I'd like us to make a perpetual desk calendar with a pen rest, as a gift that people keep. Corporate customers want something for a manager's desk that isn't electronic and doesn't run out in December. It shows the weekday, a two-figure date and the month, with both words written out in full. You set it by hand each morning, and changing one item mustn't disturb the others. Plan on 3,000 a year and ten years of daily use indoors.

It stands about 60 cm from the user, whose eyes are some 45 cm above the desk, and the lettering should be at least 5 mm high. The pen rest must take pens 8 to 13 mm thick. Our gift box has room for 180 x 100 x 60 mm, and for postage I want the calendar under 600 g. It should still feel solid: a sideways push of 2 N mustn't shift it on a polished desk. Setting it shouldn't take more than about 4 N at the fingertips. People will also lean on it and tug at it, so whatever you set it with has to survive 100 N downwards or inwards and a 30 N pull outwards.

It should look like a proper old-fashioned desk piece, with no visible screws. I need it to leave our door at about €35, tooling included, so keep an eye on the number of different parts. How it works and how it's made are up to you.

**Design reasoning**

**What the desk and the fingers ask**

1. The eye looks down at about 35° (408 mm above the lettering, 588 mm in front of it), so the lettering faces 36° up.
2. The hardest load is 100 N down on the tip of a control. The lightest is the drag of one control on its neighbour, which must never move a date already set.

**Getting four legends into a 60 mm box**

3. *Drums, not discs.* Twelve month names at a 6.8 mm pitch, written radially on a flat disc, start at a radius of 13 mm. With words 26 mm long the disc is 78 mm across. Leaning towards the eye it stands 63 mm high, which is already more than the box allows. Drums carry the words along their axis, so four of them fit in one row.
4. *The tube follows from the letters.* Twelve places at 6.8 mm give a girth of 82 mm, so the figure cards are 26 mm across. With 0.5 mm of clearance and a 1.5 mm wall, the tube is 30 mm. It is drawn brass, 100 mm long.
5. *Windows.* They are 7.2 mm high. On a figure card that shows about 32° of arc, and the next 5 mm figure starts outside it. Word windows are 28 mm long; between their round ends a 5 mm line has 26 mm, or 2.9 mm a letter for WEDNESDAY and SEPTEMBER, so the letters are condensed.

**Four controls, two alike halves**

6. *Turning the drums.* A fingertip doesn't fit a 7.2 mm window, and it would rub the print. Four nested axles from one end would need four different controls. Instead, each end has a large cap for the word and a small knob for the figure. The knob's 4 mm shaft runs through the cap's 6 mm sleeve. The halves are the same, so the moulds for caps, knobs and drums each serve twice, which helps the €35.
7. *One disc carries each half.* A 6 mm brass disc sits against a shoulder in the tube, between the figure drum and the word drum. It is the shaft's inner bearing, the axial stop and the anchor for the mounting stud. The 8.4 mm of tube between the two windows hides it. The outer bearing is the cap's 27.9 mm spigot in the tube's 28 mm bore.

**Holding a date without clicks**

8. *Friction, not detents.* Clicks would need 7, 10 and 12 stops, and so different drums. With friction, one word drum and one figure drum do for all four.
9. *One spring loads both drums.* It pushes the cap in and the knob out with 2.7 N (2.7 mm of squeeze at 1 N/mm). Each drum presses on a felt ring on the disc, at a mean radius of 10.4 mm. At a friction of 0.3 to 0.4, the felt holds 8.4 to 11.2 N·mm.
10. *The neighbour stays still.* The knob takes the spring's force through a nylon washer on a 6 mm boss, which drags with about 2 N·mm (2.7 N x 0.3 x 2.6 mm). The felt holds four times that. A single finger on a knob also presses the shaft against the sleeve, which adds some drag.

**Surviving a leaning hand**

11. *Shaft.* 100 N near the knob's tip acts 12.6 mm beyond the sleeve's mouth. In a 4 mm shaft that is 200 MPa, which stainless 303 bears: it yields at about 240 MPa annealed, and higher as drawn rod. A 3 mm shaft would see 475 MPa and bend.
12. *Push and pull.* A pushed knob moves 0.4 mm and stops on the sleeve; the push goes on through cap, word drum and disc to the tube's shoulder. A pull goes through a clip and the figure drum to the disc, which its stud holds.
13. *Slab.* It is 155 mm wide, so the knobs, 134 mm over their tips, stay inside it and a leaning hand can't tip it.

**Weight in the slab**

14. The slab is 10 mm aluminium, 309 g, polished and anodised black. In steel it would weigh about 900 g. In acrylic the whole calendar would weigh about 357 g and slide at 1.75 N. Marble weighs the same as aluminium but needs diamond tools, and is brittle in the 4 mm left above the screw pockets.
15. The pen groove has a radius of 12.5 mm, so a 13 mm pen rests on its bottom. That pen clears the caps by 11 mm.
16. A black phenolic pedestal lifts the tube 7.5 mm. The caps are wider than the tube and would foul the slab without it. It also leaves nearly 18 mm under each knob for a finger.

**How each piece is made at 3,000 a year**

- Slab: milled in two set-ups; the groove runs out at both ends.
- Tube: cut from drawn stock, ends bored to 28 mm, windows milled and bevelled, polished and lacquered.
- Pedestal, caps, knobs: compression-moulded phenolic, with drafted walls. Caps and knobs are moulded over their axles, because a press fit could crack them. The cap's spigot is then turned to size.
- Drums: injection-moulded ABS, walls from 1.6 mm, with a ledge to square the card against.
- Legends: printed card, die-cut and wrapped. New wording needs no new mould.
- Discs, shafts, sleeves: turned from bar, drawn rod and drawn tube.
- Felts and rubber pad: die-cut. Springs: coiled stainless wire.
- Bought: M3 x 25 studs, nuts, washers and lock nuts, 3.2 mm E-clips, M4 nylon washers.

**Building it from the shaft outwards**

1. Glue the cards to the drums and the felts to the discs.
2. Press each word drum on its sleeve until it meets the cap.
3. On each shaft thread nylon washer, spring, sleeve with cap and drum, then the disc.
4. Press on the figure drum, which loads the spring, and fit the clip.
5. Slide a half into each end of the tube, up to the shoulder. Screw a stud into each disc and tighten a nut against the tube.
6. Add pedestal, slab, washers and lock nuts from below.
7. Try all four controls, then glue on the pad. Its holes leave the lock nuts in reach.

**Check against the brief**

- Box, 180 x 100 x 60 mm: met, 155 x 85 x 49.7 mm.
- Under 600 g: met, 530 g.
- Lettering of 5 mm, words in full: met by the windows, which show 5 x 26 mm; the longest words need condensed letters.
- Facing the eye: met, 36° against about 35°.
- Pens of 8 to 13 mm: met; their radii of 4 to 6.5 mm all fit the groove's 12.5 mm.
- No visible screws: met; all fixings are inside or below.
- No shift at 2 N: to be tested. At a rubber friction of 0.5 it slides at 2.6 N.
- At most 4 N at the fingers: to be tested. A knob needs 2.8 N at its rim (13.2 N·mm over 4.75 mm) with felt at 0.4; rougher felt raises it.
- Neighbours undisturbed: to be tested; the margin of four rests on assumed friction, and a single finger's side push on a knob reduces it.
- 100 N down: the shaft holds by calculation; the tube's 1 mm mouth under the spigot is to be tested.
- 100 N in, 30 N out: to be tested. The clip's collar sees about 3 MPa in the pull.
- Ten years: to be tested. The weekday's felt rubs furthest, over about 34 m (521 turns at 10.4 mm radius).
- €35: not costed. Alike halves, shared drums, printed card and five moulds serve it. There are still 21 kinds of part, six of them bought; these and the tooling must be priced before release.

Trade-offs I accept: the user centres each legend by eye, short months are corrected by hand, the open windows let in dust, and bearing play lets a knob's tip move by an estimated 0.2 mm each way.

design.py (build123d, millimetres) builds the pieces and their assembly, and ends with product, the parts list, where each made piece names the folder of its shop programs. Its other words: bodies: what moves as one, the first standing still; joins: how the copies of a body hold; joints: a tree, each at 0 in the pose drawn; springs: their two ends; order: each copy with the way it comes from, and how far; show: about six seconds of the product at work; yearly: how many are made in a year; spec: the ratings, loads, sizes and flows of such a product.

FILE: design.py
"""Perpetual desk calendar: four friction-held drums in a brass tube, on a slab with a pen groove."""
from math import radians, tan

from build123d import *


# Base; the tube's axis lies over y = 0
BASE_W, BASE_T = 155, 10
BASE_BACK = 25
BASE_SIDE, BASE_FRONT = -39, -60  # the ends and the crown of the bow
CORNER_R, EDGE_R, FOOT_CHAMFER = 2, 1, 0.3
GROOVE_Y, GROOVE_R, GROOVE_DEPTH, LIP_R = -28, 12.5, 3, 3
BASE_HOLE_D, CBORE_D, CBORE_DEPTH = 3.4, 11, 6  # takes a 5.5 mm socket
PAD_T, PAD_INSET, PAD_HOLE_D = 1, 3, 13  # the holes leave the lock nuts in reach

# Pedestal, sized at its foot
PEDESTAL_L, PEDESTAL_W, PEDESTAL_H = 43, 18, 10.5
PEDESTAL_FLARE, PEDESTAL_R = 5, 0.6
SADDLE_H = 7.5  # the floor of the hollow that seats the tube
PEDESTAL_HOLE_D, POCKET_D, POCKET_DEPTH = 3.4, 7.5, 3  # a pocket under the saddle clears each nut

# Tube
TUBE_D, TUBE_L, TUBE_CHAMFER = 30, 100, 0.2
TUBE_WALL = 1.5
TUBE_BORE = TUBE_D - 2 * TUBE_WALL
SEAT_D = 28  # bored from each end for cap and disc, down to a shoulder that stops the disc
WINDOW_H, WINDOW_BEVEL, WINDOW_RISE = 7.2, 0.8, 36  # the rise is in degrees above the horizontal
DIGIT_WINDOW_X, DIGIT_WINDOW_L = 5.9, 9.4
WORD_WINDOW_X, WORD_WINDOW_L = 33, 28
TUBE_HOLE_D = 3.4

# Caps and knobs
CAP_D, CAP_RIM, CAP_H, CAP_FACE_D, CAP_EDGE_R = 32.5, 3.2, 5.5, 24, 1
CAP_GAP = 0.5  # keeps the spring's load off the tube's end
SPIGOT_D, SPIGOT_WALL = SEAT_D - 0.1, 2.5  # turned: it is the outer bearing of its half
CAP_HUB_D, CAP_HUB_L, RECESS_D = 14, 9, 10  # the recess holds the spring
KNOB_D, KNOB_L, KNOB_EDGE_R = 9.5, 12, 1
KNOB_SUNK = 1  # into the cap's recess
BOSS_D, BOSS_H = 6, 0.4  # rubs on the slip washer at a small radius
DRAFT = 0.6  # degrees, the least on a deep moulded wall

# Drums and strips
WORD_DRUM_D, WORD_DRUM_L = SEAT_D - 1.7, 29  # a true cylinder under the card
DIGIT_DRUM_D, DIGIT_DRUM_L = TUBE_BORE - 1.7, 10.7
DRUM_WALL, DRUM_HUB_L, HUB_TIGHT = 1.6, 6, 0.02  # the light press only takes up the flat's backlash
LEDGE_W, STRIP_MARGIN = 0.6, 0.2  # the card is laid against a ledge, and ends short of the rim
STRIP_T, STRIP_GLUE, STRIP_WRAP = 0.3, 0.05, 357  # the seam lies between two legends

# Shafts, sleeves and bearing discs; the knurls under knob and cap are drawn plain
SHAFT_D, SHAFT_L, SHAFT_FLAT = 4, 60, 0.5  # drawn rod; its flat drives the digit drum
COLLAR_L = 1.2  # beyond the groove for the clip
SLEEVE_D, SLEEVE_L, SLEEVE_FLAT = 6, 34.5, 0.4  # drawn tube; its flat drives the word drum
BEARING_D, LEAD_IN = 4.1, 0.3
DISC_D, DISC_T, DISC_X, DISC_CHAMFER = SEAT_D - 0.05, 6, 15, 0.2
TAP_DRILL_D, TAP_DRILL_DEPTH, TAP_DEPTH, TAP_MOUTH_D = 2.5, 10, 8, 3.8  # M3, countersunk

# Friction: 2.7 N on each felt holds its drum with 8 to 11 N mm; the slip washer drags with about 2
FELT_D, FELT_BORE, FELT_T, FELT_SQUEEZE = 25, 16, 0.5, 0.05
SPRING_D, SPRING_WIRE, SPRING_COILS = 7.8, 0.6, 3  # 1 N/mm
SPRING_FREE, SPRING_FITTED = 7.7, 5
END_FLOAT = 0.4  # pushed knobs stop on the sleeves while the digit drums are still 0.9 apart

# Bought parts
SCREW_D, SCREW_L, SCREW_IN = 3, 25, 7  # DIN 976 M3 stud; a nut locks it, and clamps the disc to the tube
NUT_AF, NUT_H, LOCK_NUT_H = 5.5, 2.4, 4  # ISO 4032 and ISO 10511 M3, tightened to 0.4 N m
WASHER_D, WASHER_BORE, WASHER_T = 7, 3.2, 0.5  # ISO 7089 M3
SLIP_D, SLIP_BORE, SLIP_T = 9, 4.3, 0.8  # M4 nylon washer
CLIP_D, CLIP_BORE, CLIP_T, CLIP_MOUTH = 7, 3.2, 0.6, 2.7  # DIN 6799
CLIP_GROOVE_W = CLIP_T + 0.05

# Heights above the desk
BASE_TOP = PAD_T + BASE_T
SADDLE_Z = BASE_TOP + SADDLE_H
TUBE_Z = SADDLE_Z + TUBE_D / 2
AXIS_Z = TUBE_Z - (SEAT_D - DISC_D) / 2  # the nuts draw the discs down on their seats
SCREW_Z = AXIS_Z - DISC_D / 2 + SCREW_IN - SCREW_L
WASHER_Z = PAD_T + CBORE_DEPTH - WASHER_T

# Stations along each half, from the middle of the tube
SHOULDER_X = DISC_X - DISC_T / 2
DRUM_OFFSET = DISC_T / 2 + FELT_T - FELT_SQUEEZE
DIGIT_X, WORD_X = DISC_X - DRUM_OFFSET, DISC_X + DRUM_OFFSET
CAP_X = TUBE_L / 2 + CAP_GAP
KNOB_X = CAP_X + CAP_H - KNOB_SUNK
SLIP_X = KNOB_X - BOSS_H - SLIP_T
SPRING_X = SLIP_X - SPRING_FITTED
SLEEVE_X = SLIP_X - END_FLOAT - SLEEVE_L
CLIP_X = DIGIT_X - DRUM_HUB_L - CLIP_T  # the clip passes the spring's pull to the digit drum's hub
SHAFT_X = CLIP_X - COLLAR_L
SHAFT_FLAT_L = DIGIT_X - SHAFT_X + 0.1  # leaves room for the longest hub behind the clip
SPIGOT_L = CAP_X - WORD_X - WORD_DRUM_L  # the word drum is pressed on until it meets the spigot
RECESS_DEPTH = CAP_X + CAP_H - SPRING_X
KNOB_GRIP = SHAFT_X + SHAFT_L - KNOB_X

SCREW_PLACES = [(-DISC_X, 0), (DISC_X, 0)]
WINDOWS = [(-WORD_WINDOW_X, WORD_WINDOW_L), (-DIGIT_WINDOW_X, DIGIT_WINDOW_L),
           (DIGIT_WINDOW_X, DIGIT_WINDOW_L), (WORD_WINDOW_X, WORD_WINDOW_L)]
ON_FLOOR = (Align.CENTER, Align.CENTER, Align.MIN)


def lean(height):
    """How far a drafted wall leans in over this height."""
    return height * tan(radians(DRAFT))


def base_outline(inset=0):
    half, back = BASE_W / 2 - inset, BASE_BACK - inset
    side, front = BASE_SIDE + inset / 2, BASE_FRONT + inset
    with BuildSketch() as outline:
        with BuildLine():
            Polyline((half, side), (half, back), (-half, back), (-half, side))
            ThreePointArc((-half, side), (0, front), (half, side))
        make_face()
        fillet(outline.vertices(), CORNER_R)
    return outline.sketch


def groove_section():
    """The pen groove with its rounded lips, about the middle of its mouth."""
    with BuildSketch() as section:
        with Locations((0, GROOVE_R - GROOVE_DEPTH)):
            Circle(GROOVE_R)
        Rectangle(3 * GROOVE_R, 2 * GROOVE_R, align=(Align.CENTER, Align.MIN))
        lips = [v for v in section.vertices() if abs(v.Y) < 0.01 and abs(v.X) < GROOVE_R]
        fillet(lips, LIP_R)
    return section.sketch


def make_base():
    outline, groove = base_outline(), groove_section()
    with BuildPart() as base:
        extrude(outline, BASE_T)
        fillet(base.edges().group_by(Axis.Z)[-1], EDGE_R)
        chamfer(base.edges().group_by(Axis.Z)[0], FOOT_CHAMFER)
        with BuildSketch(Plane.YZ):
            with Locations((GROOVE_Y, BASE_T)):
                add(groove)
        extrude(amount=BASE_W, both=True, mode=Mode.SUBTRACT)
        with Locations(Plane.XY.reverse()), Locations(*SCREW_PLACES):
            CounterBoreHole(BASE_HOLE_D / 2, CBORE_D / 2, CBORE_DEPTH)
    return base.part


def make_pad():
    outline = base_outline(PAD_INSET)
    with BuildPart() as pad:
        extrude(outline, PAD_T)
        with Locations(*SCREW_PLACES):
            Hole(PAD_HOLE_D / 2)
    return pad.part


def pedestal_block():
    with BuildPart() as block:
        Box(PEDESTAL_L, PEDESTAL_W, PEDESTAL_H, align=ON_FLOOR)
        draft(block.faces().filter_by(Axis.Z, reverse=True), Plane.XY, -PEDESTAL_FLARE)
        fillet(block.edges().filter_by(Plane.XY, reverse=True), PEDESTAL_R)
    return block.part


def make_pedestal():
    with BuildPart() as pedestal:
        add(pedestal_block())
        with Locations((0, 0, SADDLE_H + TUBE_D / 2)):
            Cylinder(TUBE_D / 2, TUBE_L, rotation=(0, 90, 0), mode=Mode.SUBTRACT)
        with Locations(*SCREW_PLACES):
            Cone(PEDESTAL_HOLE_D / 2, PEDESTAL_HOLE_D / 2 + lean(PEDESTAL_H), PEDESTAL_H, align=ON_FLOOR, mode=Mode.SUBTRACT)
        with Locations(*[(x, y, SADDLE_H - POCKET_DEPTH) for x, y in SCREW_PLACES]):
            Cone(POCKET_D / 2, POCKET_D / 2 + lean(PEDESTAL_H), PEDESTAL_H, align=ON_FLOOR, mode=Mode.SUBTRACT)
    return pedestal.part


def make_tube():
    """Along x, with its windows up."""
    with BuildPart() as tube:
        with BuildSketch(Plane.YZ):
            Circle(TUBE_D / 2)
            Circle(TUBE_BORE / 2, mode=Mode.SUBTRACT)
        extrude(amount=TUBE_L / 2, both=True)
        with Locations(Plane.YZ.offset(TUBE_L / 2), Plane.ZY.offset(TUBE_L / 2)):
            Hole(SEAT_D / 2, TUBE_L / 2 - SHOULDER_X)
        ends = tube.edges().filter_by(GeomType.CIRCLE).group_by(Axis.X)
        chamfer(ends[0] + ends[-1], TUBE_CHAMFER)
        for x, length in WINDOWS:
            with BuildSketch(Plane((x, 0, TUBE_D / 2 - WINDOW_BEVEL))) as window:
                SlotOverall(length, WINDOW_H)
            extrude(amount=-TUBE_D / 4, mode=Mode.SUBTRACT)
            extrude(window.sketch, 2 * WINDOW_BEVEL, taper=-45, mode=Mode.SUBTRACT)
        with Locations(Rot(90 + WINDOW_RISE, 0, 0)), Locations(*[(x, y, TUBE_D / 2) for x, y in SCREW_PLACES]):
            Hole(TUBE_HOLE_D / 2, 2 * TUBE_WALL)
    return tube.part


def make_cap():
    """Moulded over the sleeve. Its shoulder is at z = 0; spigot and hub reach into the tube."""
    rim, spigot, hub = CAP_D / 2, SPIGOT_D / 2, CAP_HUB_D / 2
    with BuildPart() as cap:
        with BuildSketch(Plane.XZ) as section:
            Polygon((0, -CAP_HUB_L), (hub - lean(CAP_HUB_L), -CAP_HUB_L), (hub, 0),
                    (spigot - SPIGOT_WALL - lean(SPIGOT_L), 0), (spigot - SPIGOT_WALL, -SPIGOT_L),
                    (spigot, -SPIGOT_L), (spigot, 0), (rim, 0), (rim - lean(CAP_RIM), CAP_RIM),
                    (CAP_FACE_D / 2, CAP_H), (0, CAP_H), align=None)
            fillet([v for v in section.vertices() if v.Y > 0.1 and v.X > hub], CAP_EDGE_R)
            fillet([v for v in section.vertices() if abs(v.Y) < 0.1 and v.X < spigot - 1], CAP_EDGE_R)
            chamfer(section.vertices().sort_by_distance((spigot, -SPIGOT_L))[0], LEAD_IN)
        revolve()
        with Locations((0, 0, CAP_H - RECESS_DEPTH)):
            Cone(RECESS_D / 2 - lean(RECESS_DEPTH), RECESS_D / 2, RECESS_DEPTH, align=ON_FLOOR, mode=Mode.SUBTRACT)
        Hole(SLEEVE_D / 2)
    return cap.part


def make_knob():
    """Moulded over the shaft."""
    with BuildPart() as knob:
        Cone(KNOB_D / 2, KNOB_D / 2 - lean(KNOB_L), KNOB_L, align=ON_FLOOR)
        fillet(knob.edges().sort_by(Axis.Z)[-1], KNOB_EDGE_R)
        with Locations((0, 0, -BOSS_H)):
            Cylinder(BOSS_D / 2, BOSS_H, align=ON_FLOOR)
        Hole(SHAFT_D / 2, KNOB_GRIP)
    return knob.part


def drum(d, length, axle_d, flat):
    """A cup with a D-shaped hole in its hub; its closed end, at z = 0, rubs on the felt."""
    seat, inner, hub = d / 2, d / 2 - DRUM_WALL, axle_d / 2 + DRUM_WALL
    ledge, bore = seat + STRIP_GLUE + STRIP_T, (axle_d - HUB_TIGHT) / 2
    with BuildPart() as cup:
        with BuildSketch(Plane.XZ) as section:
            Polygon((0, 0), (ledge, 0), (ledge, LEDGE_W), (seat, LEDGE_W), (seat, length), (inner, length),
                    (inner - lean(length - DRUM_WALL), DRUM_WALL), (hub + lean(DRUM_HUB_L - DRUM_WALL), DRUM_WALL),
                    (hub, DRUM_HUB_L), (0, DRUM_HUB_L), align=None)
            fillet(section.vertices().group_by(Axis.Y)[2], DRUM_WALL / 2)
        revolve()
        with BuildSketch():
            Circle(bore)
            split(bisect_by=Plane.YZ.offset(bore - flat), keep=Keep.BOTTOM)
        extrude(amount=DRUM_HUB_L, mode=Mode.SUBTRACT)
    return cup.part


def make_word_drum():
    return drum(WORD_DRUM_D, WORD_DRUM_L, SLEEVE_D, SLEEVE_FLAT)


def make_digit_drum():
    return drum(DIGIT_DRUM_D, DIGIT_DRUM_L, SHAFT_D, SHAFT_FLAT)


def strip(drum_d, drum_l):
    """The card that carries the legends, as wrapped round its drum."""
    with BuildPart() as card:
        with BuildSketch(Plane.XZ):
            with Locations((drum_d / 2 + STRIP_GLUE, 0)):
                Rectangle(STRIP_T, drum_l - LEDGE_W - STRIP_MARGIN, align=Align.MIN)
        revolve(revolution_arc=STRIP_WRAP)
    return card.part


def make_word_strip():
    return strip(WORD_DRUM_D, WORD_DRUM_L)


def make_digit_strip():
    return strip(DIGIT_DRUM_D, DIGIT_DRUM_L)


def axle(d, length, flat, flat_l):
    """A rod with a lead-in and a flat at the drum's end, z = 0."""
    with BuildPart() as rod:
        Cylinder(d / 2, length, align=ON_FLOOR)
        chamfer(rod.edges().sort_by(Axis.Z)[0], LEAD_IN)
        with Locations((d / 2, 0)):
            Box(2 * flat, d, flat_l, align=ON_FLOOR, mode=Mode.SUBTRACT)
    return rod.part


def make_shaft():
    with BuildPart() as shaft:
        add(axle(SHAFT_D, SHAFT_L, SHAFT_FLAT, SHAFT_FLAT_L))
        with BuildSketch(Plane.XY.offset(COLLAR_L)):
            Circle(SHAFT_D)
            Circle(CLIP_BORE / 2, mode=Mode.SUBTRACT)
        extrude(amount=CLIP_GROOVE_W, mode=Mode.SUBTRACT)
    return shaft.part


def make_sleeve():
    with BuildPart() as sleeve:
        add(axle(SLEEVE_D, SLEEVE_L, SLEEVE_FLAT, DRUM_HUB_L))
        Hole(BEARING_D / 2)
    return sleeve.part


def make_disc():
    with BuildPart() as disc:
        Cylinder(DISC_D / 2, DISC_T)
        chamfer(disc.edges().filter_by(GeomType.CIRCLE), DISC_CHAMFER)
        Hole(BEARING_D / 2)
        with Locations(Plane.YZ.offset(DISC_D / 2)):
            CounterSinkHole(SCREW_D / 2, TAP_MOUTH_D / 2, TAP_DEPTH, 90)
            Hole(TAP_DRILL_D / 2, TAP_DRILL_DEPTH)
    return disc.part


def ring(outside, bore, thickness):
    with BuildPart() as washer:
        Cylinder(outside / 2, thickness, align=ON_FLOOR)
        Hole(bore / 2)
    return washer.part


def make_friction_washer():
    return ring(FELT_D, FELT_BORE, FELT_T)


def make_spring():
    """A coil with closed ends, drawn as a tube of its fitted length."""
    return ring(SPRING_D, SPRING_D - 2 * SPRING_WIRE, SPRING_FITTED)


def make_slip_washer():
    return ring(SLIP_D, SLIP_BORE, SLIP_T)


def make_screw_washer():
    return ring(WASHER_D, WASHER_BORE, WASHER_T)


def make_clip():
    with BuildPart() as clip:
        add(ring(CLIP_D, CLIP_BORE, CLIP_T))
        with Locations((CLIP_D / 2, 0)):
            Box(CLIP_D, CLIP_MOUTH, CLIP_T, align=ON_FLOOR, mode=Mode.SUBTRACT)
    return clip.part


def make_stud():
    with BuildPart() as stud:
        with Locations((0, 0, -SCREW_L)):
            Cylinder(SCREW_D / 2, SCREW_L, align=ON_FLOOR)
    return stud.part


def make_nut():
    with BuildPart() as nut:
        with BuildSketch():
            RegularPolygon(NUT_AF / 2, 6, major_radius=False)
        extrude(amount=NUT_H)
        Hole(SCREW_D / 2)
    return nut.part


def make_lock_nut():
    with BuildPart() as nut:
        add(make_nut())
        Cylinder(NUT_AF / 2 - LEAD_IN, LOCK_NUT_H, align=ON_FLOOR)
        Hole(SCREW_D / 2)
    return nut.part


if __name__ == "__main__":
    # The left half and the right half: z runs outward along the axis, x points down
    halves = [Pos(Z=AXIS_Z) * Rot(Z=turn) * Rot(Y=90) for turn in (180, 0)]
    screws = [Pos(x, y) for x, y in SCREW_PLACES]
    flip = Rot(X=180)
    assembly = Compound(children=[
        Pos(Z=PAD_T) * make_base(),  # Base-1
        Pos(Z=0) * make_pad(),  # Pad-1
        Pos(Z=BASE_TOP) * make_pedestal(),  # Pedestal-1
        Pos(Z=TUBE_Z) * Rot(X=90 - WINDOW_RISE) * make_tube(),  # Tube-1
        *[half * Pos(Z=DISC_X) * make_disc() for half in halves],  # Disc
        *[half * Pos(Z=DISC_X) * side * Pos(Z=DISC_T / 2) * make_friction_washer() for half in halves for side in (flip, Rot())],  # Friction washer
        *[half * Pos(Z=SHAFT_X) * make_shaft() for half in halves],  # Shaft
        *[half * Pos(Z=DIGIT_X) * flip * make_digit_drum() for half in halves],  # Digit drum
        *[half * Pos(Z=DIGIT_X - LEDGE_W) * flip * make_digit_strip() for half in halves],  # Digit strip
        *[half * Pos(Z=CLIP_X) * make_clip() for half in halves],  # Clip
        *[half * Pos(Z=SLEEVE_X) * make_sleeve() for half in halves],  # Sleeve
        *[half * Pos(Z=WORD_X) * make_word_drum() for half in halves],  # Word drum
        *[half * Pos(Z=WORD_X + LEDGE_W) * make_word_strip() for half in halves],  # Word strip
        *[half * Pos(Z=CAP_X) * make_cap() for half in halves],  # Cap
        *[half * Pos(Z=SPRING_X) * make_spring() for half in halves],  # Spring
        *[half * Pos(Z=SLIP_X) * make_slip_washer() for half in halves],  # Slip washer
        *[half * Pos(Z=KNOB_X) * make_knob() for half in halves],  # Knob
        *[place * Pos(Z=SCREW_Z) * flip * make_stud() for place in screws],  # Stud
        *[place * Pos(Z=SADDLE_Z) * flip * make_nut() for place in screws],  # Nut
        *[place * Pos(Z=WASHER_Z) * make_screw_washer() for place in screws],  # Screw washer
        *[place * Pos(Z=WASHER_Z) * flip * make_lock_nut() for place in screws],  # Lock nut
    ])


def half_steps(n, outward):
    """One half is built up on its shaft and clipped, then slid into the tube until its disc meets the shoulder."""
    out, back = [outward, 0, 0], [-outward, 0, 0]
    return [
        {"group": f"word drum {n}", "steps": [
            {"put": [f"Word drum-{n}"]},
            {"put": [f"Word strip-{n}"], "from": out, "travel": 35}]},  # wrapped on, not slid on
        {"group": f"word {n}", "steps": [
            {"put": [f"Sleeve-{n}"]},
            {"put": [f"Cap-{n}"], "from": out, "travel": 20},  # moulded on, not slid on
            {"put": [f"@word drum {n}"], "from": back, "travel": 35}]},
        {"group": f"bearing {n}", "steps": [
            {"put": [f"Disc-{n}"]},
            {"put": [f"Friction washer-{2 * n - 1}"], "from": back, "travel": 10},
            {"put": [f"Friction washer-{2 * n}"], "from": out, "travel": 10}]},
        {"group": f"digit {n}", "steps": [
            {"put": [f"Digit drum-{n}"]},
            {"put": [f"Digit strip-{n}"], "from": back, "travel": 15}]},  # wrapped on, not slid on
        {"group": f"half {n}", "steps": [
            {"put": [f"Shaft-{n}"]},
            {"put": [f"Knob-{n}"], "from": out, "travel": 15},  # moulded on, not slid on
            {"put": [f"Slip washer-{n}"], "from": back, "travel": 60},
            {"put": [f"Spring-{n}"], "from": back, "travel": 60},
            {"put": [f"@word {n}"], "from": back, "travel": 60},
            {"put": [f"@bearing {n}"], "from": back, "travel": 20},
            {"put": [f"@digit {n}"], "from": back, "travel": 15},
            {"put": [f"Clip-{n}"], "path": [[0, 0, 6], [-10 * outward, 0, 0]]}]},
        {"put": [f"@half {n}"], "from": out, "travel": 55},
        # With the tube in hand, the disc's countersunk thread is in sight through the tube's hole
        {"put": [f"Stud-{n}"], "from": [0, 0, -1], "travel": 15},
        {"put": [f"Nut-{n}"], "from": [0, 0, -1], "travel": 25},
    ]


def control(name, felt, held):
    # Turns endlessly both ways; its float along the axis against the spring is left out
    return {"name": name, "type": "hinge", "on": "frame", "moves": name,
            "at": [0, 0, AXIS_Z], "axis": [1, 0, 0], "holds_by": [felt, held]}


product = {
    "name": "Perpetual desk calendar",
    "yearly": 3000,
    "pieces": {
        "Base": {"folder": "base", "material": "aluminium 6061-T6", "finish": "#14140f anodised"},
        "Pad": {"folder": "pad", "material": "rubber", "finish": "black rubber"},
        "Pedestal": {"folder": "pedestal", "material": "bakelite", "finish": "black plastic"},
        "Tube": {"folder": "tube", "material": "brass C260", "finish": "brass"},
        "Disc": {"folder": "disc", "material": "brass C360", "finish": "brass"},
        "Friction washer": {"folder": "friction_washer", "material": "felt", "finish": "white felt"},
        "Shaft": {"folder": "shaft", "material": "stainless steel 303", "finish": "stainless steel"},
        "Digit drum": {"folder": "digit_drum", "material": "ABS", "finish": "#e6e0c8 plastic"},
        "Digit strip": {"folder": "digit_strip", "material": "card", "finish": "#ddd5a0 card"},
        "Sleeve": {"folder": "sleeve", "material": "brass C360", "finish": "brass"},
        "Word drum": {"folder": "word_drum", "material": "ABS", "finish": "#e6e0c8 plastic"},
        "Word strip": {"folder": "word_strip", "material": "card", "finish": "#ddd5a0 card"},
        "Cap": {"folder": "cap", "material": "bakelite", "finish": "black plastic"},
        "Knob": {"folder": "knob", "material": "bakelite", "finish": "black plastic"},
        "Spring": {"folder": "spring", "material": "stainless steel 304", "finish": "stainless steel"},  # spring-hard wire
        "Slip washer": {"bought": "NYLON M4"},
        "Clip": {"bought": f"DIN6799 {CLIP_BORE}"},
        "Stud": {"bought": f"ROD M{SCREW_D}x{SCREW_L}"},
        "Nut": {"bought": f"ISO4032 M{SCREW_D}"},
        "Screw washer": {"bought": f"ISO7089 M{SCREW_D}"},
        "Lock nut": {"bought": f"ISO10511 M{SCREW_D}"},
    },
    "bodies": {  # a slip washer is free on its shaft and slips on the boss; it is counted with the knob
        "frame": ["Base-1"],
        "weekday": ["Cap-1", "Sleeve-1", "Word drum-1", "Word strip-1", "Spring-1"],
        "tens": ["Knob-1", "Shaft-1", "Digit drum-1", "Digit strip-1", "Clip-1", "Slip washer-1"],
        "units": ["Knob-2", "Shaft-2", "Digit drum-2", "Digit strip-2", "Clip-2", "Slip washer-2"],
        "month": ["Cap-2", "Sleeve-2", "Word drum-2", "Word strip-2", "Spring-2"],
    },
    "joins": [
        ["Pad-1", "Base-1", "glue"],
        *[[f"Friction washer-{n}", f"Disc-{(n + 1) // 2}", "glue"] for n in (1, 2, 3, 4)],
        *[[f"{a}-{n}", f"{b}-{n}", how] for n in (1, 2) for a, b, how in (
            ("Digit strip", "Digit drum", "glue"), ("Word strip", "Word drum", "glue"),
            ("Shaft", "Digit drum", "press"), ("Clip", "Shaft", "snap"), ("Knob", "Shaft", "overmould"),
            ("Sleeve", "Word drum", "press"), ("Cap", "Sleeve", "overmould"))],
    ],

    "joints": [
        control("weekday", "Friction washer-2", "Word drum-1"),
        control("tens", "Friction washer-1", "Digit drum-1"),
        control("units", "Friction washer-3", "Digit drum-2"),
        control("month", "Friction washer-4", "Word drum-2"),
    ],
    "springs": [  # the outer end bears on the knob through the slip washer
        {"copy": "Spring-1", "from": ["weekday", [-SPRING_X, 0, AXIS_Z]], "to": ["tens", [-SLIP_X, 0, AXIS_Z]]},
        {"copy": "Spring-2", "from": ["month", [SPRING_X, 0, AXIS_Z]], "to": ["units", [SLIP_X, 0, AXIS_Z]]},
    ],
    "order": [
        {"put": ["Tube-1"]},
        *half_steps(1, -1),
        *half_steps(2, 1),
        {"put": ["Pedestal-1"], "from": [0, 0, -1], "travel": 25},
        {"put": ["Base-1"], "from": [0, 0, -1], "travel": 15},
        {"put": ["Screw washer-1", "Screw washer-2"], "from": [0, 0, -1], "travel": 10},
        {"put": ["Lock nut-1", "Lock nut-2"], "from": [0, 0, -1], "travel": 10},
        {"put": ["Pad-1"], "from": [0, 0, -1], "travel": 10},
    ],
    "show": [
        {"move": {"weekday": 4 * 360 / 7}, "seconds": 1.5},
        {"move": {"tens": 6 * 360 / 12}, "seconds": 1.5},
        {"move": {"units": 7 * 360 / 10}, "seconds": 1.5},
        {"move": {"month": 7 * 360 / 12}, "seconds": 1.5},
    ],
    "spec": {
        "size": [BASE_W, BASE_BACK - BASE_FRONT, AXIS_Z + CAP_D / 2],
        "grams": 530,
        "loads": [  # a pull by the fingers, a push along the axis, and a hand that leans on it
            {"on": copy, "newtons": newtons, "way": way} for copy in ("Cap-2", "Knob-2")
            for newtons, way in ((30, [1, 0, 0]), (100, [-1, 0, 0]), (100, [0, 0, -1]))],
    },
}
